We supply machine builders who mount their own engine, deck and controls to make field carriers, small cranes and diggers.
We need a rubber-track crawler chassis with a belt-driven steering gearbox, sold as a rolling base.

1. Volume: 200 a year.
2. Payload: 2,000 kg, on a deck that the builder lays on the frame between the tracks.
3. Size: at most 2,200 mm long, 2,000 mm wide and 1,050 mm high without handles. Leave at least 900 mm clear between the tracks.
4. Mass: at most 700 kg.
5. Ground: soft, wet fields. Laden ground pressure at most 35 kPa; at least 175 mm clearance between the tracks.
6. Drive: the builder's engine gives up to 22 kW at 2,000 rpm at our pulley, through V-belts of section A (ISO 4183) on the left side.
7. Speeds: six forward, plus reverse. At 2,000 rpm, 0.5 m/s or slower in the lowest and at least 1.5 m/s in the highest.
8. Slopes: climb 20 degrees laden, and hold there with the steering controls pulled.
9. Controls: the builder connects pull rods from a pedal and two hand levers. No rod may need more than 1,600 N.
10. Environment: mud, standing water, stones and hose washing.
11. Service: track tension is reset in the field with hand spanners. Worn tracks must be replaceable from trade stock.
12. Cost: aim for a works cost under 5,000 euros, tracks included.
13. Maker: a medium-sized machine works that saws, cuts, bends, welds, turns, mills, grinds and paints. Its suppliers offer castings of all kinds, forgings, pressings, mouldings, extrusions, gear cutting, heat treatment and standard parts.

# The design

**What two tonnes on wet ground ask for**

I allow 600 kg for the chassis, so the laden machine weighs 2,600 kg, or 25.5 kN. On 20 degrees it pulls back with 25.5 × sin 20 = 8.7 kN. Short of a jam, the hardest case for the drive is a track slipping on good ground. With a grip of about 0.9 each track pulls about 11.3 kN, which is 1,300 N m at a sprocket of 115 mm pitch radius.

**Track and wheels**

I take a stock 350 mm track with 46 links of 90 mm. The end road wheels stand 1,230 mm apart, so the pressure is 25.5 kN / (2 × 0.35 × 1.23 m²) = 30 kPa. A 230 mm track would be cheaper. Even with the chassis stretched to 2,200 mm it gives 38 kPa, so it loses.

A gauge of 1,400 mm leaves 1,050 mm between the tracks and makes the chassis 1,750 mm wide.

Six twin-wheel rollers a side carry 2.1 kN each. Their wheels straddle the track's guide horns. If a stone puts the load on one wheel, the nearer 6305 bearing takes 1.41 times that load and reaches its static rating at 8 kN on the wheel. A stone that lifts one whole side can put 12.8 kN there, so before release the bearing must grow or both wheels be shown to share the load. Each roller has two lip seals on hardened collars and a grease nipple, against mud and washing.

The rear idler slides on a square bar in a tube and is set by an M20 screw with two nuts. At slip, two tight runs pull on it with about 22 kN; its two 6306 bearings bear 32 kN. A recoil spring would add cost and length, so the model has none so far.

**A frame under the builder's deck**

Sawn S355 box tube keeps the frame light and needs no tooling. The deck lies on a rear cross tube, 60 × 60 × 6, and a front axle beam, 60 × 80 × 5. With the payload over the middle of the tracks, the cross tube takes 11 kN. Put at mid-span, that bends it with 5.5 kN × 0.7 m = 3.9 kN m, or 194 MPa. A real deck spreads the load and lowers this.

**Steering with a rod of 1,600 N**

One gearbox drives both tracks, and each side needs a release and a brake. I put them on a steering shaft ahead of an 8.25 reduction, where slip torque is only 1,300 / 8.25 = 158 N m a side.

A spring-loaded friction clutch is one choice. With 17 wet faces at 37 mm mean radius and a friction of 0.08, it needs 3.1 kN of spring force. Through my lever (110 mm to the rod, 66 mm to the fork) that is 1.9 kN at the rod just to release it.

Dogs carry the torque without clamping, so their spring needs only 170 N. At track slip the dogs, teeth and bushes press with about 17 kN together. At a friction of 0.1, and with the spring, drawing the pinion out takes about 1.2 kN at the rod. Dogs win, and they are cheaper than a steering differential.

The same stroke applies the brake. The dogs clear after 7 mm, and at 12 mm the pinion's hub squeezes nine lined and eight steel plates. A rod pull of 1.4 kN gives 2.3 kN at the fork, or 2.1 kN less the spring, and so 105 N m. Holding on 20 degrees takes 61 N m a side.

**Six speeds and the reduction**

Sliding spur gears of module 3 give two ranges (27/27, 17/37) and three speeds (27/27, 23/31, 18/36), with an idler for reverse. Constant-mesh gears would shift more easily, but each needs its own bearing, and dog sleeves besides. The cost aim decides for sliding gears, changed at a standstill. Teeth that slide into mesh are pointed like a roof. Three forks on rails, with ball detents and an H-gate, move them.

A 30/50 pair drives the steering shaft. The last 8.25 comes in two stages of module 4, 16/44 and 15/45. One stage would need a wheel of about 124 teeth, 248 mm in pitch radius. With the axle at 312 mm, clearance allows 137 mm.

The overall ratios run from 13.75 to 59.9. An eight-tooth sprocket moves 0.72 m a turn, so 2,000 rpm gives 0.40 to 1.75 m/s.

**Pulley and clutch**

22 kW at 2,000 rpm is 105 N m. At the belts that is 1.0 kN of pull and about 2 kN of side load. A pulley fixed on the 25 mm input shaft would hang 125 mm beyond its bearing and bend the shaft to 164 MPa at every turn. So the pulley runs on two 6007 bearings on a fixed spigot, and the belt pull stays off the shaft.

The clutch sits inside the pulley. Six springs press one lined disc with 3.3 kN. Two faces at 59 mm and a friction of about 0.37 give 145 N m. Release takes 3.8 kN at the plate, and 1.1 kN at the rod through a 186 to 52 lever.

**Out to the sprockets**

Each side has a gear shaft and a half shaft, joined by a splined coupling. The smallest solid section, 34.8 mm, sees 157 MPa of shear at track slip, so the half shafts are 42CrMo4. The axle tubes lie in four capped saddles. Keys in the inner two hold the gearbox against up to 3.5 kN m from tracks and belts.

**Processes for 200 a year**

- Cases and covers are sand-cast iron. Patterns are affordable at this volume and die-casting tools are not. The castings carry draft and 2.5 mm of stock on machined faces.
- Parts with lugs or shock loads, such as wheels, clutch cover and forks, are ductile iron. Saddles and sprockets are cast steel.
- Gears are 16MnCr5, turned, hobbed and case-hardened. The axle shafts have reliefs where the hob runs out.
- Levers, gussets and fork arms are laser-cut plate.
- Saddles, axle flanges and bearing housings are finished after welding, because welding moves them.
- Tracks, bearings, seals, lined plates, clutch disc, circlips and screws are bought.

There are no cables or hoses. The builder adds rods, handles and a belt guard.

**Assembly and service**

The gearbox is two castings, split behind the steering shaft. The 186 mm bull gears enter the front case through a 192 mm opening at the split, and most change gears enter the rear case through its open front. Shift cover, clutch, lid and axles follow. The finished drive is lowered into its saddles and held by 16 M10 bolts. The tracks go on last, over slackened idlers.

**Against the brief**

- Payload: with the load over the middle of the tracks, the cross tube's 194 MPa stay under the 355 MPa of S355. All of it over that tube gives 346 MPa and leaves nothing for shocks, so a stronger tube has to be worked out; loads further back and shocks are then to be tested.
- Size: met, at about 1,970 × 1,750 × 920 mm of the 2,200 × 2,000 × 1,050 mm allowed, with 1,050 mm between the tracks for the 900 mm asked.
- Mass: about 600 kg by estimate; to be weighed.
- Ground pressure: met, 30 kPa on average against 35. Clearance: met, 198 mm under the gearbox against 175.
- Belts: to be tested. Four belts carry about 255 N each, which is high for plain section A; cogged belts may be needed.
- Speeds: met, six forward and two reverse, 0.40 to 1.75 m/s (limits 0.5 and 1.5).
- Slope: climbing in the lowest gear takes 8.7 kN × 0.4 m/s = 3.5 kW plus losses, well under 22 kW; grip on wet ground is to be tested. For holding, brake torque is 105 N m against 61 by calculation; plate friction is to be tested. Holding after a jammed track has broken a gear or shaft: missed, for want of the overload clutch described below.
- Rod pull: 1.4 kN steering and 1.1 kN clutch by calculation; to be tested.
- Mud and washing: to be tested. Stones: not met yet; one that lifts a whole side can overload a roller bearing, and the load of a jammed one has to be worked out.
- Service: met, with two M20 nuts and a stock track.
- Cost: not costed; the sum against 5,000 euros is due before release. Dog steering, sliding gears, sand castings and sawn tube serve it.

I accept these weak spots:
- High first and low third are only 8% apart.
- The tracks cannot turn in opposite directions.
- The two deck seats differ by 40 mm in height, so the builder needs packers.
- Boring the welded parts needs a line-boring fixture.

Besides the cross tube and the roller bearings, there are two I do not accept. Without recoil springs, a jammed stone loads the idler and frame directly; that load must be worked out, and springs added if they cannot bear it. The second: in low gear the clutch will not protect the gears if a track jams, and if one breaks between brake and sprocket on a 20 degree slope, the other brake's 105 N m is left to hold 2 × 61 = 122 N m, and the machine rolls away. Before release, the drive must get an overload clutch ahead of the dogs that slips before any gear or shaft behind them breaks. Its slip torque and its place in the gearbox have to be worked out. In the lowest gear the pulley's clutch passes up to 145 × 7.26 = 1,050 N m to the dogs, and a jammed track can take nearly all of it on one side. The setting must lie above the 122 N m that the slope takes, with the drag of soft ground added, and above the 158 N m of one track at slip, but below what the weakest gear, dog or shaft of one side bears. The model does not have this overload clutch yet.

design.py (build123d, millimetres) builds the pieces and their assembly, and ends with product, the parts list, where each made piece names the folder of its shop programs. Its other words: bodies: what moves as one, the first standing still; joins: how the copies of a body hold; joints: a tree, each at 0 in the pose drawn; stops: copies that meet at the end of a range; loops: pins that close a linkage; couples: gears, screws, belts and cables; followers: pushed along until they touch; springs: their two ends; order: each copy with the way it comes from, and how far; show: about six seconds of the product at work; bends: pressed aside as the other moves; carries: the load of its use; yearly: how many are made in a year; spec: the ratings, loads, sizes and flows of such a product; tools: tool points with their payload. Part 1 of 5:

FILE: design.py
"""Rubber-track crawler chassis with a belt-driven six-speed steering gearbox."""

import math
from collections import defaultdict, namedtuple

from build123d import *


# ---------------------------------------------------------------- outlines shared by many pieces
Turned = namedtuple("Turned", "outer inner", defaults=[()])  # (diameter, z) points, z rising
Teeth = namedtuple("Teeth", "module count shift backlash stub", defaults=[0, 0.2, None])  # stub: the tips are turned down to this diameter
FOOT = (Align.CENTER, Align.CENTER, Align.MIN)
HEAD = (Align.CENTER, Align.CENTER, Align.MAX)


def polar(radius, angle, centre=(0, 0)):
    return centre[0] + radius * math.cos(math.radians(angle)), centre[1] + radius * math.sin(math.radians(angle))


def ring(radius, count, start=0, centre=(0, 0)):
    return [polar(radius, start + 360 * k / count, centre) for k in range(count)]


def heading(a, b):
    return math.degrees(math.atan2(b[1] - a[1], b[0] - a[0]))


def apex(a, to_a, b, to_b):
    """The point at these distances from a and b, left of the way from a to b."""
    span = math.dist(a, b)
    return polar(to_a, heading(a, b) + math.degrees(math.acos((to_a**2 + span**2 - to_b**2) / (2 * to_a * span))), a)


def stepped(start, *runs, lead=0.5, bore=False):
    """Outline of runs (diameter, end), with a lead-in chamfer on each outer corner but those of narrow grooves."""
    way, points = -1 if bore else 1, []
    starts = [start, *(end for _, end in runs)]
    for k, (d, end) in enumerate(runs):
        for j, z, inward in ((k - 1, starts[k], 1), (k + 1, end, -1)):
            drop, long = (way * (d - runs[j][0]), runs[j][1] - starts[j]) if 0 <= j < len(runs) else (d, d)
            if long > 3.5 and drop > 0.1:
                cut = 2 * lead if drop > 2 * lead + 1.2 else drop
                points += [(d - way * cut, z), (d, z + inward * max(cut / 2, lead))][::inward]
            else:
                points.append((d, z))
    return [p for p, before in zip(points, [None, *points]) if not before or math.dist(p, before) > 1e-6]


def bored(start, *runs, lead=0.5):
    return stepped(start, *runs, lead=lead, bore=True)


def ramped(points, d, shoulders):
    """The outline with a 45 degree ramp from each relief of this diameter up to these shoulders."""
    points = list(points)
    for k in [k for k, p in enumerate(points) if p[0] == d]:
        for way in (-1, 1):
            if points[k + way][0] > d and points[k + 2 * way][0] in shoulders:
                points[k] = (d, points[k][1] - way * (points[k + way][0] - d) / 2)
                points[k + way] = points[k + 2 * way]
    return list(dict.fromkeys(points))


def sleeve(outer, inner, start, end):
    return Turned(stepped(start, (outer, end)), bored(start, (inner, end)))


def half_section(shape):
    """The face that a turned shape is revolved from."""
    inner = list(shape.inner) or [(0, shape.outer[0][1]), (0, shape.outer[-1][1])]
    if inner[0][1] > shape.outer[0][1]:
        inner.insert(0, (0, shape.outer[0][1]))
    if inner[-1][1] < shape.outer[-1][1]:
        inner.append((0, shape.outer[-1][1]))
    return Face(Wire.make_polygon([(d / 2, 0, z) for d, z in [*shape.outer, *inner[::-1]]]))


def tangents(circles):
    """For circles (x, y, r) in anticlockwise order: the direction in which each outer tangent faces."""
    return [heading(a, b) - math.degrees(math.acos((a[2] - b[2]) / math.dist(a[:2], b[:2]))) for a, b in zip(circles, [*circles[1:], circles[0]])]


def wrapped(circles, grow=0, z=0):
    """The face inside a band that lies round circles (x, y, r), taken anticlockwise."""
    faces, edges = tangents(circles), []
    for k, (a, b) in enumerate(zip(circles, [*circles[1:], circles[0]])):
        turn = (faces[k] - faces[k - 1]) % 360
        edges.append(Edge.make_three_point_arc(*[(*polar(a[2] + grow, faces[k - 1] + turn * t, a), z) for t in (0, 0.5, 1)]))
        edges.append(Edge.make_line((*polar(a[2] + grow, faces[k], a), z), (*polar(b[2] + grow, faces[k], b), z)))
    return Face(Wire(edges))


def panel(x0, x1, y0, y1, r, z=0):
    """A rectangle with round corners."""
    return wrapped([(x0 + r, y0 + r, r), (x1 - r, y0 + r, r), (x1 - r, y1 - r, r), (x0 + r, y1 - r, r)], z=z)


def disc(centre, r, z=0):
    return Face(Wire.make_circle(r, Plane((*centre, z))))


def rounded(solid, radius, *ends):
    """The solid with the edges of its lowest (0) or highest (-1) face rounded."""
    return solid.fillet(radius, [edge for end in ends for edge in solid.faces().sort_by(Axis.Z)[end].edges()])


def box_tube(w, h, wall):
    return Face(panel(-w / 2, w / 2, -h / 2, h / 2, wall + 2).outer_wire(),
                [panel(wall - w / 2, w / 2 - wall, wall - h / 2, h / 2 - wall, 2).outer_wire()])


def tip(teeth):
    return teeth.stub or teeth.module * (teeth.count + 2 + 2 * teeth.shift)


def root(teeth):
    return teeth.module * (teeth.count - 2.5 + 2 * teeth.shift)


def centres(a, b):
    return a.module * (a.count + b.count) / 2


def flank(teeth, low, high, backlash):
    """(radius, degrees from the tooth's middle) up a 20 degree involute."""
    pressure, pitch = math.radians(20), teeth.module * teeth.count / 2
    base = pitch * math.cos(pressure)
    thick = teeth.module * (math.pi / 2 + 2 * teeth.shift * math.tan(pressure)) - backlash
    first = max(low, base)
    radii = [low] * (low < base - 0.05) + [first, first + 0.42 * (high - first), high]
    rolls = [math.acos(min(1, base / r)) for r in radii]
    return [(r, math.degrees(thick / (2 * pitch) + math.tan(pressure) - pressure - math.tan(a) + a)) for r, a in zip(radii, rolls)]


def tooth_gaps(teeth, z):
    """The ring that a hob takes from a blank; a tooth lies on +x."""
    side, pitch, edges = flank(teeth, root(teeth) / 2 + 0.02 * teeth.module, tip(teeth) / 2 + 0.1, teeth.backlash), 360 / teeth.count, []
    for k in range(teeth.count):
        up, down = [[(*polar(r, k * pitch + way * a), z) for r, a in side] for way in (-1, 1)]
        edges += [Edge.make_line(*up[:2])] * (len(side) > 3) + [Edge.make_three_point_arc(*up[-3:]), Edge.make_line(up[-1], down[-1])]
        edges += [Edge.make_three_point_arc(*down[:-4:-1])] + [Edge.make_line(down[1], down[0])] * (len(side) > 3)
        edges.append(Edge.make_line(down[0], (*polar(side[0][0], (k + 1) * pitch - side[0][1]), z)))
    return Face(Wire.make_circle(tip(teeth) / 2 + 3, Plane((0, 0, z))), [Wire(edges)])


def minor(spline):
    """The bore of a hub on this spline."""
    return spline.stub - 5 if spline.stub else spline.module * (spline.count - 2)


def spline_outline(spline, turn=0):
    """Corners of the broached hole that takes this spline."""
    side = flank(spline, minor(spline) / 2 - 0.2, tip(spline) / 2 + 0.3, 0)[-3:]
    side = [(r, -a) for r, a in side] + side[::-1]
    return [polar(r, turn + 360 * k / spline.count + a) for k in range(spline.count) for r, a in side]


def spline_hole(spline, z, turn=0):
    return Face(Wire.make_polygon([(*p, z) for p in spline_outline(spline, turn)]))


def meshed(driver, turn, at, teeth, to):
    """The angle of a gear at 'to' whose teeth fall between those of the driver at 'at'."""
    line = heading(at, to)
    return (line + 180 + 180 / teeth.count + (line - turn) * driver.count / teeth.count) % (360 / teeth.count)


# ---------------------------------------------------------------- sizes: general
STOCK = 2.5  # left on cast faces that are machined
DRAFT = 1.5
GASKET = 0.5
CLEAR = {6: 6.6, 8: 9, 10: 11, 12: 13.5, 20: 22}  # clearance holes for screws
SPOT_FACE, SPOT_DEPTH = {6: 13, 8: 16, 10: 22}, 0.5  # the seat of a bolt's head on a casting
LOCK_NUT = {8: 9.2, 10: 11.4, 12: 14.4}  # ISO 7040, height over the insert
HEXAGON = {6: (10, 4, 5.2), 8: (13, 5.3, 6.8), 10: (16, 6.4, 8.4), 12: (18, 7.5, 10.8), 20: (30, 12.5, 18)}  # across flats, head, nut
BEARING = {6203: (17, 40, 12), 6205: (25, 52, 15), 6305: (25, 62, 17), 6306: (30, 72, 19), 6007: (35, 62, 14), 6008: (40, 68, 15),
           6209: (45, 85, 19)}
NEEDLE, PIN_NEEDLE, REVERSE_NEEDLE = (25, 32, 20), (30, 37, 20), (16, 22, 12)  # HK2520, HK3020 and HK1612
RING_FIT = 0.02  # a seat that turns with its outer ring is so much under its size (M7, N6), and its bearing has C3 clearance
RING_SLIP = 0.01  # one that stands still is so much over (H7), so that the ring can float
SEAT_6205, SEAT_6305, SEAT_6209 = (BEARING[size][1] + RING_SLIP for size in (6205, 6305, 6209))
NEEDLE_SEAT, PIN_NEEDLE_SEAT, REVERSE_NEEDLE_SEAT = (cup[1] - 2 * RING_FIT for cup in (NEEDLE, PIN_NEEDLE, REVERSE_NEEDLE))
# A seat that grips an inner ring is finished to k5 and drawn at its nominal size
PIVOT_SEAT, PIVOT_BORE = 5.98, 6.03  # reamed holes that grip a 6 mm dowel pin, and that turn on it
SIDES = (-1, 1)  # right, left

# ---------------------------------------------------------------- sizes: tracks and running gear (x forward, z up)
GAUGE = 1400
TRACK_WIDTH, PITCH, LINKS = 350, 90, 46
BELT, BELT_EDGE, BELT_FLAT = 20, 12, 220  # thickness in the middle and at the edge; width of the thick part
CORD = 12  # from the inner face to the pitch line
HIGH_LUG = (50, 46, 346, 10, 312)  # tip over the inner face; foot and tip, along and across
LOW_LUG = (38, 40, 236, 10, 196)
WINDOW = (46, 36)
HORN = (28, 34, 22, 16, 12, 30)  # height; foot and tip, along and across; from the track's middle
EDGE_RIBS, EDGE_RIB = (135, 148, 161), (4, 2)  # on the inner face: from the track's middle; wide, high
FIRST_LUG = {-1: -474, 1: -543}  # a high lug of the lower run, on each side
RAIL_Z = HIGH_LUG[0]  # the face that the wheels run on
LARGE_WHEEL, SMALL_WHEEL = 180, 150
END_WHEEL_X, NEXT_WHEEL_X, MIDDLE_WHEEL_X = 615, 355, 100
CARRIER = (25, 340)
AXLE_X, AXLE_Z = 866, 312
SPROCKET_TEETH = 8
SPROCKET_ROOT = SPROCKET_TEETH * PITCH / (2 * math.pi) - CORD
IDLER_D, IDLER_Z = 220, 274


def track_circles(idler_x):
    hub = RAIL_Z + LARGE_WHEEL / 2
    return [(END_WHEEL_X, hub, LARGE_WHEEL / 2), (AXLE_X, AXLE_Z, SPROCKET_ROOT), (*CARRIER, SMALL_WHEEL / 2), (idler_x, IDLER_Z, IDLER_D / 2),
            (-END_WHEEL_X, hub, LARGE_WHEEL / 2)]


def taut_idler():
    """Where the idler stands when the track is taut."""
    x = -END_WHEEL_X - IDLER_D
    for _ in range(12):
        x -= (LINKS * PITCH - wrapped(track_circles(x), CORD).outer_wire().length) / 1.75
    return x


IDLER_X = taut_idler()
TRACK_CIRCLES = track_circles(IDLER_X)
IDLER_TRAVEL = 80

# Rollers
# A hub: its bearings and where they begin, its face, its bore between them, and the diameter and end of the collars under its seals.
Hub = namedtuple("Hub", "size shoulder half waist collar end")
ROLLER_HUB = Hub(6305, 32, 58, 51, 35, 60)  # one wheel alone bears 8 kN before its bearing reaches its static rating
IDLER_HUB = Hub(6306, 16, 44, 60, 40, 46)
HUB_FLOAT = 0.15  # between an outer ring and its shoulder
SEAL_WIDTH = 7
HOUSING_D, HOUSING_WAIST = 76, 64
HOUSING_FLANGE = (116, 70, 18)
FLANGE_NOSE = 12  # the flange's ends and the end plate's foot are pointed to this width, to pass between a lifted track's horns
HOUSING_RISE = 36  # axle to flange face
HOUSING_SCREW_X = 46
HUB_Z, HUB_END, HUB_D = ROLLER_HUB.end, 82, 54
WHEEL_Z = 48
WHEEL_END = 100
WHEEL_RIM = 7
WHEEL_WEB = 8
WHEEL_PARTING = 1  # the back of the web, from the hub's inner face
WHEEL_RIBS = 3
WHEEL_RIB = 8
CAP_NUT_AF = 42
CAP_NUT_LENGTH = 33
CAP_THREAD = 20
CAP_PITCH = 1.5
STUD_LENGTH = 23


def hub_bore(hub, seat):
    return bored(-hub.half, (seat, HUB_FLOAT - hub.shoulder), (hub.waist, hub.shoulder - HUB_FLOAT), (seat, hub.half), lead=0.8)


def seal_collar(hub):
    d, _, wide = BEARING[hub.size]
    return sleeve(hub.collar, d, hub.shoulder + wide, hub.end)


def hub_seal(hub):
    return hub.collar, BEARING[hub.size][1], SEAL_WIDTH


def threaded_ends(*half):
    """A shaft alike at both ends, from the runs of one half, with a relief and a stud for a cap nut."""
    end = half[-1][1]
    half = [*half, (17.5, end + 4), (CAP_THREAD, end + STUD_LENGTH + 2)]
    back = [(d, -z) for (d, _), (_, z) in zip(half[:0:-1], half[-2::-1])]
    return Turned(stepped(-half[-1][1], *back, *half, lead=1))


ROLLER_BORE, IDLER_BORE = hub_bore(ROLLER_HUB, SEAT_6305), hub_bore(IDLER_HUB, BEARING[6306][1] - RING_FIT)
ROLLER_SHAFT = threaded_ends((32, ROLLER_HUB.shoulder), (25, ROLLER_HUB.shoulder + BEARING[6305][2]), (24.95, HUB_END - 2))
SEAL_COLLAR, IDLER_COLLAR = seal_collar(ROLLER_HUB), seal_collar(IDLER_HUB)
CAP_DEPTH = STUD_LENGTH + 2.5
CAP_NUT = Turned([(CAP_NUT_AF - 2, 0), (CAP_NUT_AF + 7, 2.6), (CAP_NUT_AF + 7, CAP_NUT_LENGTH - 3), (CAP_NUT_AF - 3, CAP_NUT_LENGTH)],
                 [(CAP_THREAD, 0), (CAP_THREAD, CAP_DEPTH), (18.5, CAP_DEPTH), (18.5, CAP_DEPTH + 3), (0, CAP_DEPTH + 3)])
IDLER_RIM, IDLER_RIM_DEPTH, IDLER_WEB, IDLER_BOSS = 34, 13, 12, 86
FORK_PLATE = 12.7
FORK_BOSS = 70
FORK_HEIGHT = 46
FORK_REACH = 122
BRIDGE = 16
IDLER_SEAT = BEARING[6306][0] - 0.01  # g6: the shaft is pushed through, and its nuts clamp the inner rings
IDLER_SHAFT = threaded_ends((IDLER_SEAT, IDLER_HUB.end + FORK_PLATE - 2))
# The spacer's flange keeps it in the middle of the hub until the shaft is in.
IDLER_SPACER = Turned(stepped(-IDLER_HUB.shoulder, (38, -3), (IDLER_HUB.waist - 2, 3), (38, IDLER_HUB.shoulder)),
                      bored(-IDLER_HUB.shoulder, (BEARING[6306][0] + 0.2, IDLER_HUB.shoulder), lead=1))
SLIDE_BAR = 41
SLIDE_LENGTH = 270
ROD_DEPTH = 30
ROD_THREAD = 33
ROD_LENGTH = 300

# ---------------------------------------------------------------- sizes: frame
SEAT, SEAT_WIDTH = 13, 60
END_SEAT = 25  # the last wheel hangs on it; half the laden weight bends it to 125 MPa
BEAM = (70, 60, 5)  # wide, high, wall
BEAM_Z = RAIL_Z + LARGE_WHEEL / 2 + HOUSING_RISE + SEAT
BEAM_TOP = BEAM_Z + BEAM[1]
BEAM_REAR, BEAM_FRONT = -END_WHEEL_X + HOUSING_RISE + END_SEAT, 690
THICK_SEAT = SEAT + (LARGE_WHEEL - SMALL_WHEEL) / 2
END_PLATE = BEAM_TOP - (RAIL_Z + LARGE_WHEEL / 2 - HOUSING_FLANGE[0] / 2)
POST = (50, 60, 4)
POST_HEIGHT = CARRIER[1] - HOUSING_RISE - SEAT - BEAM_TOP
GUIDE_TUBE = (50, 50, 4)
GUIDE_REAR, GUIDE_FRONT = IDLER_X + FORK_REACH + BRIDGE + IDLER_TRAVEL, -373
LUG_X, LUG = -253, (36, 50, 66)
ROD_Z = BEAM_TOP + 32  # a 30 mm open spanner swings between the tension screw and the beam
ROD_RISE = ROD_Z - IDLER_Z
CROSS_TUBE, CROSS_X = (60, 60, 6), -508
CROSS_TOP = BEAM_TOP + GUIDE_TUBE[1]
CROSS_LENGTH = GAUGE - BEAM[0]
CROSS_PAD = (80, (BEAM[0] - GUIDE_TUBE[0]) / 2, GUIDE_TUBE[1])  # brings the guide tube out flush with the beam
AXLE_BEAM = (60, 80, 5)
AXLE_BEAM_X = 652
AXLE_BEAM_LENGTH = GAUGE + 50
PLATE, CAP = 9.53, 4.76
AXLE_BEAM_Z = BEAM_TOP + PLATE + AXLE_BEAM[1] / 2
BEAM_GUSSET, CROSS_GUSSET = (90, 82), (140, 44)
HANGER = (40, 8, 146)
HANGER_TOP = 238
HANGER_X = (220, 485)
HANGER_HOLES = (110, 146)
SHOE_THICK, SHOE_WIDTH, SHOE_LENGTH, SHOE_Z = 24, BEAM[0] - 0.2, 128, 60  # the shoe between the horns
TUBE_D, TUBE_WALL = 65, 4
CLAMP_Y, CLAMP_LENGTH, CLAMP_BACK, CLAMP_EAR, CLAMP_GAP, CLAMP_BOLT = (300, 530), 76, 45, (60, 23), 5.3, (49, 26)  # the bolts get 30 N m
SADDLE_BACK = 92
SADDLE_WALL = 28.5
SADDLE_DEPTH = 55
SADDLE_THREAD = 15
AXLE_KEY = (10, 10, 130)  # lies in the split of an inner clamp, and holds the gearbox against 3.5 kN m
STUB = (60, 50, 6)
STUB_LENGTH = AXLE_X - SADDLE_BACK - AXLE_BEAM_X - AXLE_BEAM[0] / 2

# ---------------------------------------------------------------- sizes: gear train
# In the gearbox x runs back from the axle, y up, z to the left. Gears
TILT = 20
CHANGE_SPLINE = Teeth(1.5, 20, 0, 0.25)
CLUTCH_SPLINE = Teeth(1.25, 17, 0, 0.12)
AXLE_SPLINE = Teeth(2, 20, 0, 0.12)
T17, T18, T19, T23, T27, T30, T31, T36, T37, T50 = (Teeth(3, n) for n in (17, 18, 19, 23, 27, 30, 31, 36, 37, 50))
STEER_TEETH = Teeth(4, 16, 0.25, 0.25)
WHEEL_TEETH = Teeth(4, 44, -0.25, 0.25)
FINAL_TEETH = Teeth(4, 15, 0.25, 0.25)
BULL_TEETH = Teeth(4, 45, -0.25, 0.25)
AXLE, STEER = (0, 0), (125, 200)
REDUCTION = apex(STEER, centres(STEER_TEETH, WHEEL_TEETH), AXLE, centres(FINAL_TEETH, BULL_TEETH))
OUTPUT = polar(centres(T30, T50), 0, STEER)
COUNTER = polar(centres(T27, T27), -17, OUTPUT)
INPUT = polar(centres(T27, T27), 73, COUNTER)
REVERSE = apex(COUNTER, centres(T17, T19), OUTPUT, centres(T19, T36))
FACE = 12
SHIFT = 14
ROOF_ANGLE, ROOF_DEPTH = 120, 3  # teeth that slide into mesh are pointed like a roof on the end that meets
FORK_GROOVE = 8
GEAR_HUB = 42
PRESS = 0.04
COLLAR, GEAR_SEAT = (62, 5), 42
GEAR_PIN, GEAR_PIN_R, GEAR_PINS = 5, 26, 3  # spring pins that carry the torque of a pressed gear
CHANGE_BEARING_Z, CHANGE_FACE = 81, 96
LOW_Z, FIRST_Z, REVERSE_Z, THIRD_Z, SECOND_Z, PINION_HALF = -77, -51, -23, 11, 59, 9  # where each fixed gear's teeth begin

# Angles at which the teeth stand in mesh; all three change shafts have a spline tooth on +x.
THIRD_TURN = meshed(T27, 0, COUNTER, T27, OUTPUT)
HIGH_TURN = meshed(T27, 0, COUNTER, T27, INPUT)
LOW_TURN = meshed(T37, 0, COUNTER, T17, INPUT)
SECOND_TURN = meshed(T23, 0, COUNTER, T31, OUTPUT)
FIRST_TURN = meshed(T18, 0, COUNTER, T36, OUTPUT)
REVERSE_TURN = meshed(T36, FIRST_TURN, OUTPUT, T19, REVERSE)
REVERSE_DRIVE_TURN = meshed(T19, REVERSE_TURN, REVERSE, T17, COUNTER)
CENTRE_TURN = meshed(T30, 0, OUTPUT, T50, STEER)

# A gear: its blank, teeth, where they begin and end, its spline, the angle of its teeth to the spline, and the sides on which they are pointed.
Gear = namedtuple("Gear", "blank teeth start end spline turn pointed", defaults=[None, 0, ()])


def gear(teeth, start, end, hub=None, hub_d=GEAR_HUB, spline=CHANGE_SPLINE, bore=None, turn=0, pointed=()):
    """A gear whose hub runs from hub[0] to hub[1]."""
    first, last = hub or (start, end)
    runs = [(hub_d, start)] * (first < start) + [(tip(teeth), end)] + [(hub_d, last)] * (last > end)
    blank = Turned(stepped(first, *runs), bored(first, (bore or minor(spline), last)))
    return Gear(blank, teeth, start, end, None if bore else spline, turn, pointed)


def slider(teeth, start, first, runs, turn, pointed):
    blank = Turned(stepped(first, *runs), bored(first, (minor(CHANGE_SPLINE), runs[-1][1])))
    return Gear(blank, teeth, start, start + FACE, CHANGE_SPLINE, turn, pointed)


def gear_seat(start):
    """The collar and seat on a slider that its second gear is pressed onto."""
    return [(COLLAR[0], start + COLLAR[1]), (GEAR_SEAT + PRESS, start + FACE)]


def pressed_gear(teeth, start, turn):
    return Gear(Turned(stepped(start, (tip(teeth), start + FACE)), bored(start, (COLLAR[0] + 0.4, start + COLLAR[1]), (GEAR_SEAT, start + FACE))),
                teeth, start, start + FACE, None, turn, (1,))


LOW_WHEEL = gear(T37, LOW_Z, LOW_Z + FACE, (-CHANGE_BEARING_Z, LOW_Z + FACE), pointed=(1,))
FIRST_PINION = gear(T18, FIRST_Z, FIRST_Z + FACE, (LOW_Z + FACE, FIRST_Z + FACE), pointed=(1,))
REVERSE_PINION = gear(T17, -7, 7, (FIRST_Z + FACE, 7), turn=REVERSE_DRIVE_TURN)
THIRD_WHEEL = gear(T27, THIRD_Z, THIRD_Z + FACE, (7, 40), pointed=SIDES)
SECOND_PINION = gear(T23, SECOND_Z, SECOND_Z + FACE, (40, CHANGE_BEARING_Z), pointed=(-1,))
OUTPUT_PINION = gear(T30, -PINION_HALF, PINION_HALF)
REVERSE_IDLER = gear(T19, REVERSE_Z, 7, bore=REVERSE_NEEDLE_SEAT, pointed=(-1,))
# The sliding gears, as they stand in high range and third speed.
RANGE_Z = LOW_Z + 2 * SHIFT
RANGE_SLIDER = slider(T17, RANGE_Z, RANGE_Z, [(tip(T17), RANGE_Z + FACE), (GEAR_HUB, THIRD_Z - FORK_GROOVE - 4), (tip(T17), THIRD_Z - FORK_GROOVE),
                                              (GEAR_HUB, THIRD_Z), *gear_seat(THIRD_Z)], LOW_TURN, (-1,))
HIGH_GEAR = pressed_gear(T27, THIRD_Z, HIGH_TURN)
SECOND_GEAR_Z = SECOND_Z - 2 * SHIFT
THIRD_SLIDER = slider(T27, THIRD_Z, THIRD_Z, [(tip(T27), THIRD_Z + FACE), (GEAR_HUB, SECOND_GEAR_Z), *gear_seat(SECOND_GEAR_Z)], THIRD_TURN, (-1,))
SECOND_GEAR = pressed_gear(T31, SECOND_GEAR_Z, SECOND_TURN)
IDLE_Z = FIRST_Z + SHIFT
FIRST_SLIDER = slider(T36, IDLE_Z, IDLE_Z - FORK_GROOVE - 4, [(58, IDLE_Z - FORK_GROOVE), (GEAR_HUB, IDLE_Z), (tip(T36), IDLE_Z + FACE)], FIRST_TURN,
                      SIDES)

SHAFT_END = CHANGE_FACE - 0.5
OUTPUT_CLIP = (29.4, 1.6)  # groove and its width
CRESCENT_RING = (OUTPUT_CLIP[0], 36, 27.5, 1.5)  # H 32, pushed on from the side once the shaft is in: bore, outside, mouth, thickness
COUNTERSHAFT = Turned(stepped(-SHAFT_END, (25, -CHANGE_BEARING_Z), (tip(CHANGE_SPLINE), CHANGE_BEARING_Z), (25, SHAFT_END)))
OUTPUT_SHAFT = Turned(stepped(-SHAFT_END, (25, -CHANGE_BEARING_Z), (tip(CHANGE_SPLINE), -PINION_HALF - OUTPUT_CLIP[1]),
                              (OUTPUT_CLIP[0], -PINION_HALF), (tip(CHANGE_SPLINE), PINION_HALF),
                              (OUTPUT_CLIP[0], PINION_HALF + OUTPUT_CLIP[1]), (tip(CHANGE_SPLINE), CHANGE_BEARING_Z), (25, SHAFT_END)))
REVERSE_PIN_D, REVERSE_RACE = 20, REVERSE_NEEDLE[0] - 0.02  # f6, for cups that turn with the idler in an R7 bore
REVERSE_NEEDLES = (REVERSE_IDLER.start + 0.5, REVERSE_IDLER.end - 0.5 - REVERSE_NEEDLE[2])
THRUST_WASHER = (16.1, 29, 1)  # AS1629, between the idler and its pin's shoulder
REVERSE_LUG = (13, -48, REVERSE_Z - 1)  # radius, from, to
REVERSE_PIN = Turned(stepped(REVERSE_LUG[1], (REVERSE_RACE, REVERSE_IDLER.end + THRUST_WASHER[2] + 0.2), (REVERSE_PIN_D - 0.5, CHANGE_BEARING_Z),
                             (REVERSE_PIN_D + 0.03, CHANGE_FACE)))

# Steering: a pinion on each side slides out of the centre gear's dogs and into its brake
STEER_FACE = 130
STEER_BEARING_Z = 127
STEER_STROKE = 12
STEER_SHAFT_D = 35
CENTRE_SEAT = 37
DOG_D, DOG_BORE = 55, 42
CENTRE_COLLAR = (DOG_BORE - 1, PINION_HALF + 2)  # across, end; a cone eases it into the shaft
DOG_TOP = 16
DOG_ANGLE = 36  # leaves a window of 48 degrees, in which the spring sends the dogs 3 mm in at 1200 rpm
DOGS = 3  # their flanks are square, so that torque doesn't push them out
DOG_TURN = CENTRE_TURN + DOG_ANGLE + 0.2  # the pinions, as they stand in forward drive
STEER_START = 16.5
STEER_END = 56
SPRING_Z = 72
SPRING_BORE, SPRING_LAND = 44, 3  # the spring's pocket in the pinion, and the land behind the bushes that it stands on
STEER_BUSH = (STEER_SHAFT_D, 39, 20)
STEER_BUSHES = (SPRING_Z - SPRING_LAND - 1 - STEER_BUSH[2], STEER_START + 1)
SEAT_WASHER = 4
THRUST_BEARING = (30, 47, 11)  # 51106: the spring stands still with a braked pinion
STEER_SHOULDER = STEER_BEARING_Z - SEAT_WASHER
SPRING_END = STEER_SHOULDER - THRUST_BEARING[2]
STEER_SPRING = dict(wire=3.5, outer=SPRING_BORE - 1, active_coils=3, free_length=61, fitted_length=SPRING_END - SPRING_Z)
# Wet plate brake: a rod's 1.4 kN, less the spring, press the pack with 2.1 kN. Its 17 faces give 105 N m at a friction of 0.08,
# where 61 N m hold the laden chassis on 20 degrees
LININGS, LINING, STEEL_PLATE = 9, 1.8, 1.21
BRAKE_D, BRAKE_HUB_D, BRAKE_SEAT = 84, 64, 50
BRAKE_FACE, BRAKE_SEAT_END, BRAKE_HUB_END = 75.5, 88, 112.5
PACK_Z = BRAKE_FACE + STEER_STROKE
PACK_END = PACK_Z + LININGS * LINING + (LININGS - 1) * STEEL_PLATE
BRAKE_LUGS = 6
FLUTE_D, FLUTE_DEPTH, FLUTE_Z = 9.525, 4, BRAKE_FACE + 0.5  # the steel plates' lugs slide in these
FLUTE_R = (BRAKE_HUB_D + FLUTE_D) / 2 - FLUTE_DEPTH
FLUTES = ring(FLUTE_R, BRAKE_LUGS, 180 / BRAKE_LUGS)
BASKET_D, BASKET_SLOT = 93, 26  # the slots hold the lined plates, and two of them let the fork's shoe in
HUB_PIN, HUB_PIN_Z = (5, 8), 81
SLIPPER, SLIPPER_EAR = (59, 80, 12), (46, 21)  # the fork's shoe, a half ring: bore, outside, thick; its ears: reach, wide
GROOVE_D, GROOVE_Z = 56, STEER_END + 2
GROOVE_END = GROOVE_Z + SLIPPER[2] + 0.3
CENTRE_GEAR = Gear(Turned(stepped(-DOG_TOP, (DOG_D, -PINION_HALF), (tip(T50), PINION_HALF), (DOG_D, DOG_TOP)),
                          bored(-DOG_TOP, (DOG_BORE, -PINION_HALF), (CENTRE_SEAT, PINION_HALF), (DOG_BORE, DOG_TOP))), T50, -PINION_HALF, PINION_HALF)
STEERING_PINION = Gear(Turned(stepped(PINION_HALF, (DOG_D, STEER_START), (tip(STEER_TEETH), STEER_END), (BRAKE_SEAT + PRESS, BRAKE_SEAT_END)),
                              bored(PINION_HALF, (DOG_BORE, STEER_START), (STEER_BUSH[1], SPRING_Z - SPRING_LAND), (STEER_SHAFT_D + 1, SPRING_Z),
                                    (SPRING_BORE, BRAKE_SEAT_END))),
                       STEER_TEETH, STEER_START, STEER_END)
BRAKE_HUB = Turned(stepped(STEER_END, (72, GROOVE_Z), (GROOVE_D, GROOVE_END), (BRAKE_D, BRAKE_FACE), (BRAKE_HUB_D, BRAKE_HUB_END)),
                   bored(STEER_END, (BRAKE_SEAT, BRAKE_HUB_END)))
STEER_JOURNAL, THRUST_SEAT, JOURNAL_END = STEER_SHAFT_D - 0.05, THRUST_BEARING[0] - 0.05, SPRING_END - 2
STEERING_SHAFT = Turned([*stepped(-STEER_BEARING_Z - 14.5, (25, -STEER_SHOULDER), (THRUST_SEAT, -JOURNAL_END), (STEER_JOURNAL, 0.5 - PINION_HALF),
                                  (CENTRE_SEAT + PRESS, PINION_HALF), CENTRE_COLLAR)[:-2], CENTRE_COLLAR, (STEER_JOURNAL, STEER_START),
                         *stepped(STEER_START, (STEER_JOURNAL, JOURNAL_END), (THRUST_SEAT, STEER_SHOULDER), (25, STEER_BEARING_Z + 14.5))[2:]])
FORK_SHAFT_Y = 266
FORK_SHAFT_Z = 66
FORK_PAD_X = -16
FORK_SQUARE = 16
FORK_PIN = (8, 30)
FORK_ARM = FORK_SHAFT_Y - STEER[1]
FORK_PIN_Z = GROOVE_END - SLIPPER[2] / 2
FORK_REST = math.degrees(math.asin((FORK_SHAFT_Z - FORK_PIN_Z) / FORK_ARM))
FORK_SWING = FORK_REST + math.degrees(math.asin((FORK_PIN_Z + STEER_STROKE - FORK_SHAFT_Z) / FORK_ARM))
YOKE_INNER = 48.5
YOKE_OUTER = 61
YOKE_THICK = 16
YOKE_HUB = (36, 48)
GLAND_D = 56
GLAND_THICK = 10
GLAND_THREAD = 10
GLAND_BOLTS = ring(21.5, 3, 90)
LEVER_THICK = 9.53
LEVER_KNEE = (47, -39)
LEVER_TIP = (110, -40)
LEVER_X = FORK_PAD_X - GLAND_THICK - 6
FORK_BORE = 22
FORK_LEAD, FORK_LEAD_ANGLE = 1.5, 20  # leads the O-ring into the bore (ISO 3601-2)
FORK_MOUTH = FORK_BORE + 2 * FORK_LEAD * math.tan(math.radians(FORK_LEAD_ANGLE))
YOKE_PIN = 8
LEVER_WASHER = (13, 24, 2.5)
FORK_SHAFT_D, FORK_PIN_SEAT, SLIPPER_BORE = FORK_BORE - 0.05, FORK_PIN[0] - 0.02, FORK_PIN[0] + 0.03
FORK_SHAFT = Turned(stepped(LEVER_X - LEVER_THICK - 19, (12, LEVER_X - LEVER_THICK - 2.5), (9.5, LEVER_X - LEVER_THICK + 0.5),
                            (FORK_SHAFT_D, FORK_PAD_X - 1.3), (21, FORK_PAD_X), (FORK_SHAFT_D, FORK_PAD_X + 5),
                            (18.8, FORK_PAD_X + 7.65), (FORK_SHAFT_D, 202)))  # grooves for a DIN 471 circlip and an O-ring
GLAND = Turned(stepped(0, (GLAND_D, GLAND_THICK)), bored(0, (31, 1.5), (FORK_BORE + 0.2, GLAND_THICK)))

# Final drive and axle
BULGE_Z, STEER_INSIDE, STEER_OUTSIDE = 58, 106, 115
PIN_D = PIN_NEEDLE[0]
THRUST_Z = 105
PIN_COVER_BORE = 45
WHEEL_SPLINE = FINAL_TEETH._replace(stub=60)  # the pinion's own teeth drive in the wheel's bore
PINION_START = 22
WHEEL_HUB = (29, 62)
PINION_END = THRUST_Z - 0.3
PIN_NEEDLES = (23.5, 83)
REDUCTION_WHEEL = gear(WHEEL_TEETH, WHEEL_HUB[0], 55, WHEEL_HUB, 78, WHEEL_SPLINE)
FINAL_PINION = Gear(Turned(stepped(PINION_START, (tip(WHEEL_SPLINE), WHEEL_HUB[0] - 2.15), (57, WHEEL_HUB[0]), (tip(WHEEL_SPLINE), WHEEL_HUB[1]),
                                   (tip(FINAL_TEETH), PINION_END)),  # DIN 471 groove
                           bored(PINION_START, (PIN_NEEDLE_SEAT, PIN_NEEDLES[0] + PIN_NEEDLE[2]), (PIN_D + 3, PIN_NEEDLES[1]),
                                 (PIN_NEEDLE_SEAT, PINION_END))), FINAL_TEETH, PINION_START, PINION_END)
PIN_END = STEER_FACE - 6
REDUCTION_PIN = Turned(stepped(-PIN_END, (PIN_D, PIN_END), lead=1))
PIN_SEAT, PIN_LEAD = PIN_D + 0.02, (PIN_D + 1, 4)
PIN_BOSS, PIN_BOSS_HALF, PIN_WEB = (52, 42), PINION_START - 0.2, 10  # a web across the sump carries the pin between the two gears
BULL_GEAR = gear(BULL_TEETH, 64, 102, (BULGE_Z + 0.5, STEER_INSIDE), 56, AXLE_SPLINE)
RELIEF, RUN_OUT = 17, 21  # room for the hob beside a seat, and beside a shoulder
SPLINE_LENGTH, AXLE_BODY, JOINT_Z = 40, 52, 262  # two shafts and a coupling a side
RELIEF_D, END_FLOAT = root(AXLE_SPLINE) - 0.2, 0.7
NOSE_BORE, NOSE_LENGTH = 20, 26  # the gear shaft's nose carries the half shaft's inner end, so that the coupling takes torque alone
NOSE_D = NOSE_BORE - 0.02
GEAR_SHAFT = Turned(ramped(stepped(BULGE_Z - NEEDLE[2] + 1, (NEEDLE[0], BULGE_Z + 1), (tip(AXLE_SPLINE), STEER_INSIDE - RELIEF + 1),
                                   (RELIEF_D, STEER_INSIDE + 1), (45, STEER_FACE - 5),
                                   (AXLE_BODY, JOINT_Z - SPLINE_LENGTH - RUN_OUT), (RELIEF_D, JOINT_Z - SPLINE_LENGTH),
                                   (tip(AXLE_SPLINE), JOINT_Z - END_FLOAT), (NOSE_D, JOINT_Z + NOSE_LENGTH), lead=1), RELIEF_D, [AXLE_BODY]))
OUTER_BEARING_Z = 618
HOUSING_START = 588
HOUSING_END = 662
SPROCKET_HUB = 80
SPROCKET_HALF = 24
NUT_WASHER = 5
SPROCKET_Z = GAUGE / 2 - SPROCKET_HALF
SPROCKET_END = GAUGE / 2 + SPROCKET_HALF
COLLAR_RING_Z = OUTER_BEARING_Z + 27  # an O-ring shuts the way under the seals' collar
NOSE_FLOOR = JOINT_Z + NOSE_LENGTH + 4
HALF_SHAFT = Turned(ramped(stepped(JOINT_Z + END_FLOAT, (tip(AXLE_SPLINE), JOINT_Z + SPLINE_LENGTH), (RELIEF_D, JOINT_Z + SPLINE_LENGTH + RUN_OUT),
                                   (AXLE_BODY, OUTER_BEARING_Z), (45, OUTER_BEARING_Z + 19), (44.95, COLLAR_RING_Z), (41.8, COLLAR_RING_Z + 2.65),
                                   (44.95, SPROCKET_Z - RELIEF + 4),
                                   (RELIEF_D, SPROCKET_Z + 4), (tip(AXLE_SPLINE), SPROCKET_END - 1), (17.5, SPROCKET_END + 2),
                                   (CAP_THREAD, SPROCKET_END + NUT_WASHER + STUD_LENGTH), lead=1), RELIEF_D, [AXLE_BODY, 44.95]),
                    [(NOSE_BORE + 2, JOINT_Z + END_FLOAT), (NOSE_BORE, JOINT_Z + END_FLOAT + 1), (NOSE_BORE, NOSE_FLOOR - 2),
                     (NOSE_BORE - 2, NOSE_FLOOR - 2), (NOSE_BORE - 2, NOSE_FLOOR), (0, NOSE_FLOOR)])
COUPLING_HALF = SPLINE_LENGTH + 17.6  # its cones float 0.4 from the ramps of the two shafts
COUPLING = Turned(stepped(-COUPLING_HALF, (55, COUPLING_HALF)), bored(-COUPLING_HALF, (minor(AXLE_SPLINE), COUPLING_HALF), lead=4))
AXLE_COLLAR = sleeve(55, 45, 0, SPROCKET_Z - OUTER_BEARING_Z - 19)
SPROCKET_WASHER = sleeve(62, CAP_THREAD + 0.2, 0, NUT_WASHER)
AXLE_FLANGE_D = 136
AXLE_FLANGE_THICK = 16
AXLE_HUB_END = 176
SOCKET = 20  # the flange's spigot and face and the housing's seat are finished in line after welding
AXLE_BOLTS = ring(56, 6, 30)
AXLE_FLANGE = Turned(stepped(-5, (SEAT_6209 - 0.05, 0), (AXLE_FLANGE_D, AXLE_FLANGE_THICK), (84, AXLE_HUB_END - STEER_FACE), lead=0.8),
                     bored(-5, (73, -3), (TUBE_D - 2 * TUBE_WALL, AXLE_HUB_END - STEER_FACE - SOCKET), (TUBE_D + 0.2, AXLE_HUB_END - STEER_FACE)))
TUBE_LENGTH = HOUSING_START - AXLE_HUB_END + 2 * SOCKET
AXLE_HOUSING = Turned([(78, 0), (80, 1), (80, 8), (112, 24), (112, HOUSING_END - HOUSING_START - 2), (108, HOUSING_END - HOUSING_START)],
                      bored(0, (TUBE_D + 0.2, SOCKET), (TUBE_D - 2 * TUBE_WALL, OUTER_BEARING_Z - HOUSING_START - 2),
                            (73, OUTER_BEARING_Z - HOUSING_START), (SEAT_6209, OUTER_BEARING_Z - HOUSING_START + 19),
                            (88.5, OUTER_BEARING_Z - HOUSING_START + 22.15), (SEAT_6209, HOUSING_END - HOUSING_START), lead=0.8))
SPROCKET_RIM, SPROCKET_WEB, SPROCKET_TIP, SPROCKET_TOOTH = 28, 14, 124, (17, 8)  # a tooth's radius at foot and tip

# ---------------------------------------------------------------- sizes: gearbox castings
CASE_TOP, CASE_JOINT, CASE_REAR = 310, 204, 440  # two cases, so that each fits the mill
CASE_WALL, CASE_RAW = 8, 4.5
BULGE_R, RECESS_Z, AXLE_BOSS = 108, 49, 27
BULGE_RIBS, BULGE_RIB = (140, 185), (95, 8)  # gussets in the recess: angles about the axle; reach, thickness
BULGE_FOOT = (104, 11, 12)  # under each bulge: radius, half angle, corner
SIDE_RIBS, SIDE_RIB = (248, 270), (7, 5)  # on the upper case: x; wide, high
LID_FRONT = -10
LID_HALF = 128
COVER = 9
COVER_PARTING = 7
COVER_PANEL = 5
COVER_THREAD = 13
LID_BOLTS = [(x, z) for x in (4, 97, 190) for z in (-116, 116)] + [(3, -40), (3, 40)]
BREATHER, DIPSTICK = (63, -47), 132  # the oil stands 225 over the axle, where the change gears dip
AXLE_THREAD, EAR_THREAD, SIDE_THREAD = 16, 17, 11  # all blind, so that no oil follows a bolt
LID_OPENING = (20, 188, 104)
DRAIN, DRAIN_FACE, DRAIN_SEAT = polar(86, -90 - TILT), 118, 24  # low in each side of the sump
BRAKE_BORE = 96
BRAKE_COVER_R = 69
BRAKE_BOLTS = ring(59, 6, 0)
PIN_COVER_R, PIN_BOLTS = 41, ring(32, 3, 0)
EAR_Y = (104, 276)
EAR_Z = 102
EAR = (16, 30)
DOWEL_SEAT = 5.99  # a light press, which grey iron bears
DOWEL_DEPTH, DOWELS = 9.5, [(299, -62), (299, 62)]  # (y, z) in the joint face
CHANGE_INSIDE = 80
CHANGE_OUTSIDE = 88
CHANGE_FLOOR = 84
CHANGE_BACK = 432
TAPPED_WALL = 21
PASSAGE = (98, 290, 75)  # between the two cases: from, to, half width
SHIFT_OPENING = (224, 412, 62)
REAR_OPENING = (188, 276, 56)
REAR_COVER = (152, 302, 84)
LEDGE = (8, 34)
REAR_PAD = (226, 242, 18, 2)  # from, to, half width, high
SUMP_OPENING, SUMP_COVER = (110, 136, 56), (98, 148, 84)
REAR_BOLTS = [(y, z) for y in (174, 228, 282) for z in (-72, 72)]
SUMP_BOLTS = [(y, z) for y in (110, 136) for z in (-72, 72)]
SIDE_PAD = [(*OUTPUT, 36), (*REVERSE, 26), (*COUNTER, 37), (*INPUT, 37)]
SIDE_BOLTS = [polar(42, -15, INPUT), polar(42, 50, INPUT), polar(70, 175, INPUT), polar(39, -35, COUNTER), polar(28, -100, REVERSE),
              polar(38, -128, OUTPUT), polar(38, 100, OUTPUT)]
SIDE_DOWELS = [polar(49, -72, INPUT), polar(43, 20, OUTPUT)]  # centre the clutch cover on the input shaft
SIDE_CROWN, SIDE_BOSS, LOBE = 9, (21, 13), 10

# Shift cover and towers
SHIFT_FLANGE = (208, 438, 86)
SHIFT_BOLTS = [(x, z) for x in (232, 362, 408) for z in (-74, 74)]
MAIN_X = 297
RANGE_X = 393
PIVOT_Y = 416
TOWER_TOP = 427
TOWER_HALF = 31
MAIN_DECK = 378
RANGE_DECK = 366
MAIN_HOOD = (46, 72)
RANGE_HOOD = (40, 58)
HOOD_WALL = 8
RAIL_D = 14
RAIL_END = 12
RAIL_SPLIT = 14
MAIN_RAIL_Y = 340
RANGE_RAIL_Y = 328
FINGER_D = 12
FINGER_RISE = 21
GATE = 12.5
FORK_BOSS_HALF = 12
FORK_TOP = 27
BLADE = 7.6
MAIN_ARM, RANGE_ARM = PIVOT_Y - MAIN_RAIL_Y - FINGER_RISE, PIVOT_Y - RANGE_RAIL_Y - FINGER_RISE
MAIN_THROW, RANGE_THROW = (math.degrees(math.asin(SHIFT / arm)) for arm in (MAIN_ARM, RANGE_ARM))
SELECT = 12
STUB_D = 12
STUB_HUB = 22
STUB_RISE = 90
HANDLE_HOLE, HANDLE_HOLE_Z = 5, STUB_RISE - 10
MAIN_LEAN = math.degrees(math.acos(math.cos(math.radians(SELECT)) * math.cos(math.radians(MAIN_THROW))))
MAIN_TOWER_BOLTS, RANGE_TOWER_BOLTS = [(x, y) for x in (-24, 24) for y in (-48, 48)], [(x, y) for x in (-17, 17) for y in (-40, 40)]
CAP_SCREWS, TOWER_CAP = [(x, y) for x in (-23, 23) for y in (-23, 23)], 6
NECK_D, NECK_BORE, NECK_FOOT, NECK_TOP = 34.5, 29.5, 8, 13  # the boot is stretched over it
MAIN_BORE, RANGE_BORE, RANGE_THROAT = 45, 36, 25
GIMBAL = (42, 12.7, 22.4, 29)  # across, thick, its slot
# A fork: its rail, its shaft, its blade and its boss along z from the gate, its detent, and where its gate stands.
Fork = namedtuple("Fork", "rail shaft blade boss detent pads gate")
THIRD_FORK = Fork((MAIN_X + RAIL_SPLIT, MAIN_RAIL_Y), OUTPUT, THIRD_Z + FACE + FORK_GROOVE / 2 + SHIFT, (-14, 44.8), 22, (10, 115), -SHIFT)
FIRST_FORK = Fork((MAIN_X - RAIL_SPLIT, MAIN_RAIL_Y), OUTPUT, IDLE_Z - FORK_GROOVE / 2, (-44.8, 14), -22, (10, 115), 0)
RANGE_FORK = Fork((RANGE_X, RANGE_RAIL_Y), INPUT, THIRD_Z - FORK_GROOVE / 2 - SHIFT, (-10.8, 30), 18, (5, 95), SHIFT)
OVERTRAVEL = 0.2  # so far past its outer detents a fork meets a clip on its rail
RAIL_CLIP, RAIL_GROOVE = (12, 23, 10.4, 1.3), 1.35  # DIN 6799 12: bore, outside, mouth, thickness


def clip_seats(fork):
    """Where the grooves of a rail's two clips begin."""
    low, high = fork.boss if fork.detent > 0 else (-fork.boss[1], -fork.boss[0])
    return low - SHIFT - OVERTRAVEL - RAIL_GROOVE, high + SHIFT + OVERTRAVEL


def rail(half, fork):
    """A rail whose two ends are pressed oil-tight into the cover, with a groove for each of its fork's three places and two stops."""
    body = RAIL_D - 0.05
    detents = [(d, fork.detent + z + aside) for z in (-SHIFT, 0, SHIFT) for d, aside in ((body, -2.6), (11.2, -0.7), (11.2, 0.7), (body, 2.6))]
    low, high = ([(body, z), (RAIL_CLIP[0], z), (RAIL_CLIP[0], z + RAIL_GROOVE), (body, z + RAIL_GROOVE)] for z in clip_seats(fork))
    return Turned([(11, -half), (RAIL_END + 0.03, 0.5 - half), (RAIL_END + 0.03, 9 - half), (body, 10 - half), *low, *detents, *high,
                   (body, half - 7), (RAIL_D + 0.03, half - 7), (RAIL_D + 0.03, half - 0.5), (13, half)])


MAIN_RAIL, RANGE_RAIL = rail(MAIN_HOOD[1] - 1, THIRD_FORK), rail(RANGE_HOOD[1] - 1, RANGE_FORK)


def stub(arm):
    return Turned([(8, -arm - 4), (FINGER_D, -arm - 0.6), (FINGER_D, -arm + 0.6), (8, -arm + 4), (8, -arm + 22), (STUB_D, -arm + 26), (STUB_D, -7),
                   (STUB_HUB - 4, -7), (STUB_HUB, -5),
                   (STUB_HUB, 4), (STUB_HUB - 4, 6), (STUB_D, 6), (STUB_D, STUB_RISE - 1), (STUB_D - 2, STUB_RISE)])


MAIN_STUB, RANGE_STUB = stub(MAIN_ARM), stub(RANGE_ARM)

# Clutch pulley
PULLEY_D = 212
PULLEY_Z = 178
PULLEY_END = 255
PULLEY_INSIDE = 174
WEB_Z = 192
FRICTION_Z = 204
GROOVES, GROOVE_PITCH, GROOVE_FIRST, GROOVE_TOP, GROOVE_ANGLE, GROOVE_DEPTH = 4, 15, 13.5, 13, 38, 12  # for V-belts of section A, ISO 4183
GROOVE_FOOT = GROOVE_TOP - 2 * GROOVE_DEPTH * math.tan(math.radians(GROOVE_ANGLE / 2))

PULLEY_BEARINGS = (181, 209)  # both on the fixed spigot, the second under the belts, so that their pull stays off the input shaft
PULLEY_SEAT, PULLEY_CLIP_Z = BEARING[6007][1] - RING_FIT, PULLEY_BEARINGS[1] + BEARING[6007][2]
PULLEY_HUB_D, PULLEY_HUB_END = 76, 228
PILOT_Z = 253
PILOT_D = BEARING[6203][0] - 0.01  # g6: the shaft's tip slides into the pilot bearing, which is pressed into the pulley's cover
DISC_D, DISC_BORE = 142, 94
DISC = 8
DISC_HUB = (27, 46)  # from the friction face; the disc is dished over the pulley's hub
PLATE_THICK = 12
PLATE_LIFT = 2
STUD_R = 78
SPRING_R = 62
SPRING_POCKET = 3
PULLEY_BOLTS = ring(96, 6, 0)
PULLEY_THREAD = 11
CLUTCH_STUDS, CLUTCH_SPRINGS = ring(STUD_R, 3, 0), ring(SPRING_R, 6, 30)
PLATE_Z = FRICTION_Z + DISC
CLUTCH_SPRING = dict(wire=3.5, outer=24, active_coils=4, free_length=49.5, fitted_length=PULLEY_END - PLATE_Z - PLATE_THICK + 2 * SPRING_POCKET)  # six press with 3.3 kN, for 145 N m
RELEASE_Z = 155
SPIDER_Z = 157
SPIDER = 15.88
CLUTCH_PIN_Z = 132
SPIGOT_BOSS = 118
PULLEY = Turned([(PULLEY_D - 2, PULLEY_Z), (PULLEY_D, PULLEY_Z + 1),
                 *[(PULLEY_D - 2 * deep, PULLEY_Z + GROOVE_FIRST + k * GROOVE_PITCH + wide / 2) for k in range(GROOVES)
                   for deep, wide in ((0, -GROOVE_TOP), (GROOVE_DEPTH, -GROOVE_FOOT), (GROOVE_DEPTH, GROOVE_FOOT), (0, GROOVE_TOP))],
                 (PULLEY_D, PULLEY_END - 1), (PULLEY_D - 2, PULLEY_END)],
                bored(PULLEY_Z, (55, PULLEY_BEARINGS[0]), (PULLEY_SEAT, PULLEY_CLIP_Z), (65, PULLEY_CLIP_Z + 2.15), (PULLEY_SEAT, PULLEY_HUB_END),
                      (PULLEY_INSIDE, PULLEY_END)))  # DIN 472 groove
PULLEY_SPACER = sleeve(42, 35.1, PULLEY_BEARINGS[0] + BEARING[6007][2], PULLEY_BEARINGS[1])
PRESSURE_PLATE = sleeve(PULLEY_INSIDE - 2, DISC_BORE - 2, 0, PLATE_THICK)
CLUTCH_SPLINE_Z = PULLEY_HUB_END
INPUT_SHAFT = Turned(stepped(-SHAFT_END, (25, -CHANGE_BEARING_Z), (tip(CHANGE_SPLINE), CHANGE_BEARING_Z), (25, 112),
                             (24.75, CLUTCH_SPLINE_Z - RELIEF), (18, CLUTCH_SPLINE_Z), (tip(CLUTCH_SPLINE), PILOT_Z), (PILOT_D, PILOT_Z + 11.5)))
SPIGOT = Turned(stepped(CHANGE_FACE, (56, CHANGE_FACE + 4), (48 + PRESS, SPIGOT_BOSS), (35, PULLEY_BEARINGS[0] - 1.6), (33, PULLEY_BEARINGS[0]),
                        (35, PULLEY_CLIP_Z), (33, PULLEY_CLIP_Z + 1.6), (35, PULLEY_HUB_END)),  # DIN 471 grooves
                bored(CHANGE_FACE, (40, CHANGE_FACE + 9), (27, PULLEY_HUB_END)))
TRUNNION = (8, 20)  # the lever's two pins stand in holes of the sleeve, which they push and keep from turning
TRUNNION_SEAT, TRUNNION_HOLE = TRUNNION[0] - 0.02, TRUNNION[0] + 0.2
RELEASE_D, GREASE_Z = 48, 148
RELEASE_SLEEVE = Turned(stepped(CLUTCH_PIN_Z - 9, (54, CLUTCH_PIN_Z + 10), (RELEASE_D, RELEASE_Z), (40, RELEASE_Z + 15)),
                        bored(CLUTCH_PIN_Z - 9, (35.1, RELEASE_Z + 15)))
RELEASE_STUD = Turned(stepped(SPIDER_Z - 11, (8, SPIDER_Z + SPIDER), (11.9, PLATE_Z), (6, PLATE_Z + 2.5), (8, PLATE_Z + 11)))
CLUTCH_LEVER = 15.88
CLUTCH_ANGLE = -47
CLUTCH_PIVOT = 52
CLUTCH_TAIL = 134
CLUTCH_NOSE = 12
CLUTCH_LUG = (22, 30)
CLUTCH_RING = (28, 39)
CLUTCH_SWING = math.degrees(math.asin(PLATE_LIFT / CLUTCH_PIVOT))


# ---------------------------------------------------------------- track
def track_frames(side):
    """A plane on the track's inner face for every half pitch, z outward, from a high lug on."""
    line = wrapped(TRACK_CIRCLES, CORD).outer_wire()
    start = line.param_at_point((FIRST_LUG[side], RAIL_Z - CORD, 0))
    frames = []
    for k in range(2 * LINKS):
        t = (start + k / (2 * LINKS)) % 1
        along = line.tangent_at(t)
        out = along.cross(Vector(0, 0, 1))
        frames.append(Plane(line.position_at(t) - out * CORD, x_dir=along, z_dir=out))
    return frames


def tapered_block(foot_z, foot, tip_z, top):
    return Solid.make_loft([Wire.make_rect(*foot, Plane.XY.offset(foot_z)), Wire.make_rect(*top, Plane.XY.offset(tip_z))], ruled=True)


def make_track(side):
    # Rubber track 350 x 90 x 46, as it lies on its wheels
    frames = track_frames(side)
    high, low = (tapered_block(6, lug[1:3], lug[0], lug[3:]) for lug in (HIGH_LUG, LOW_LUG))
    horn = tapered_block(4, HORN[1:3], -HORN[0], HORN[3:5])
    with BuildPart() as track:
        extrude(wrapped(TRACK_CIRCLES, BELT), TRACK_WIDTH / 2, both=True)
        for way in SIDES:  # the belt thins towards its edges
            with Locations((0, 0, way * (TRACK_WIDTH + BELT_FLAT) / 4)):
                Box(4 * GAUGE, GAUGE, (TRACK_WIDTH - BELT_FLAT) / 2, mode=Mode.SUBTRACT)
            loft([wrapped(TRACK_CIRCLES, BELT, way * BELT_FLAT / 2), wrapped(TRACK_CIRCLES, BELT_EDGE, way * TRACK_WIDTH / 2)], ruled=True)
        extrude(wrapped(TRACK_CIRCLES), TRACK_WIDTH, both=True, mode=Mode.SUBTRACT)
        rib = extrude(Face(wrapped(TRACK_CIRCLES, 1).outer_wire(), [wrapped(TRACK_CIRCLES, -EDGE_RIB[1]).outer_wire()]), EDGE_RIB[0] / 2, both=True,
                      mode=Mode.PRIVATE)
        with Locations(*[(0, 0, way * z) for z in EDGE_RIBS for way in SIDES]):
            add(rib)
        add([f * high for f in frames[::4]] + [f * low for f in frames[2::4]] + [f * (Pos(0, way * HORN[5]) * horn) for f in frames[::2]
                for way in SIDES])
        with Locations(*frames[1::2]):
            Box(*WINDOW, 3 * BELT, mode=Mode.SUBTRACT)
    return track.part


# ---------------------------------------------------------------- frame
def sawn_tube(section, length):
    with BuildPart() as tube:
        extrude(box_tube(*section), length)
    return tube.part


def make_side_beam():
    return sawn_tube(BEAM, BEAM_FRONT - BEAM_REAR)


def make_axle_beam():
    return sawn_tube(AXLE_BEAM, AXLE_BEAM_LENGTH)


def make_cross_tube():
    return sawn_tube(CROSS_TUBE, CROSS_LENGTH)


def make_guide_tube():
    return sawn_tube(GUIDE_TUBE, GUIDE_FRONT - GUIDE_REAR)


def make_carrier_post():
    return sawn_tube(POST, POST_HEIGHT)


def make_axle_stub():
    return sawn_tube(STUB, STUB_LENGTH)


def seat_bar(thick, length=HOUSING_FLANGE[0]):
    """Flat bar with two tapped holes for a roller housing."""
    with BuildPart() as seat:
        with Locations((-HOUSING_FLANGE[0] / 2, 0)):
            Box(length, SEAT_WIDTH, thick, align=(Align.MIN, Align.CENTER, Align.MIN))
        with Locations((-HOUSING_SCREW_X, 0), (HOUSING_SCREW_X, 0)):
            Hole(6)
    return seat.part


def make_roller_seat():
    return seat_bar(SEAT)


def make_thick_seat():
    return seat_bar(THICK_SEAT)


def flange_corners(*ends):
    """The faces that point these ends of a housing's flange or seat, along x, at 45 degrees."""
    return [Pos(end * HOUSING_FLANGE[0] / 2, side * (FLANGE_NOSE + HOUSING_FLANGE[1]) / 2) * Face(Wire.make_polygon(ring(HOUSING_FLANGE[1] / 2, 4)))
            for end in ends for side in SIDES]


def make_end_plate():
    with BuildPart() as plate:
        add(seat_bar(END_SEAT, END_PLATE))
        for corner in flange_corners(-1):
            extrude(corner, END_SEAT, mode=Mode.SUBTRACT)
    return plate.part


def end_cap(section):
    with BuildPart() as cap:
        extrude(panel(2 - section[0] / 2, section[0] / 2 - 2, 2 - section[1] / 2, section[1] / 2 - 2, 5), CAP)
        with Locations((0, 12 - section[1] / 2)):
            Hole(2.5)  # vents the tube as it is welded
    return cap.part


def make_side_beam_cap():
    return end_cap(BEAM)


def make_axle_beam_cap():
    return end_cap(AXLE_BEAM)


def make_beam_pad():
    with BuildPart() as pad:
        extrude(panel(-AXLE_BEAM[0] / 2, AXLE_BEAM[0] / 2, -28, 28, 3), PLATE)
    return pad.part


def make_cross_pad():
    with BuildPart() as pad:
        Box(*CROSS_PAD, align=FOOT)
    return pad.part


def gusset(length, height):
    with BuildPart() as plate:
        with BuildSketch():
            Polygon((0, 0), (length, 0), (length, 8), (8, height), (0, height), align=None)
        extrude(amount=PLATE)
    return plate.part


def make_beam_gusset():
    return gusset(*BEAM_GUSSET)


def make_cross_gusset():
    return gusset(*CROSS_GUSSET)
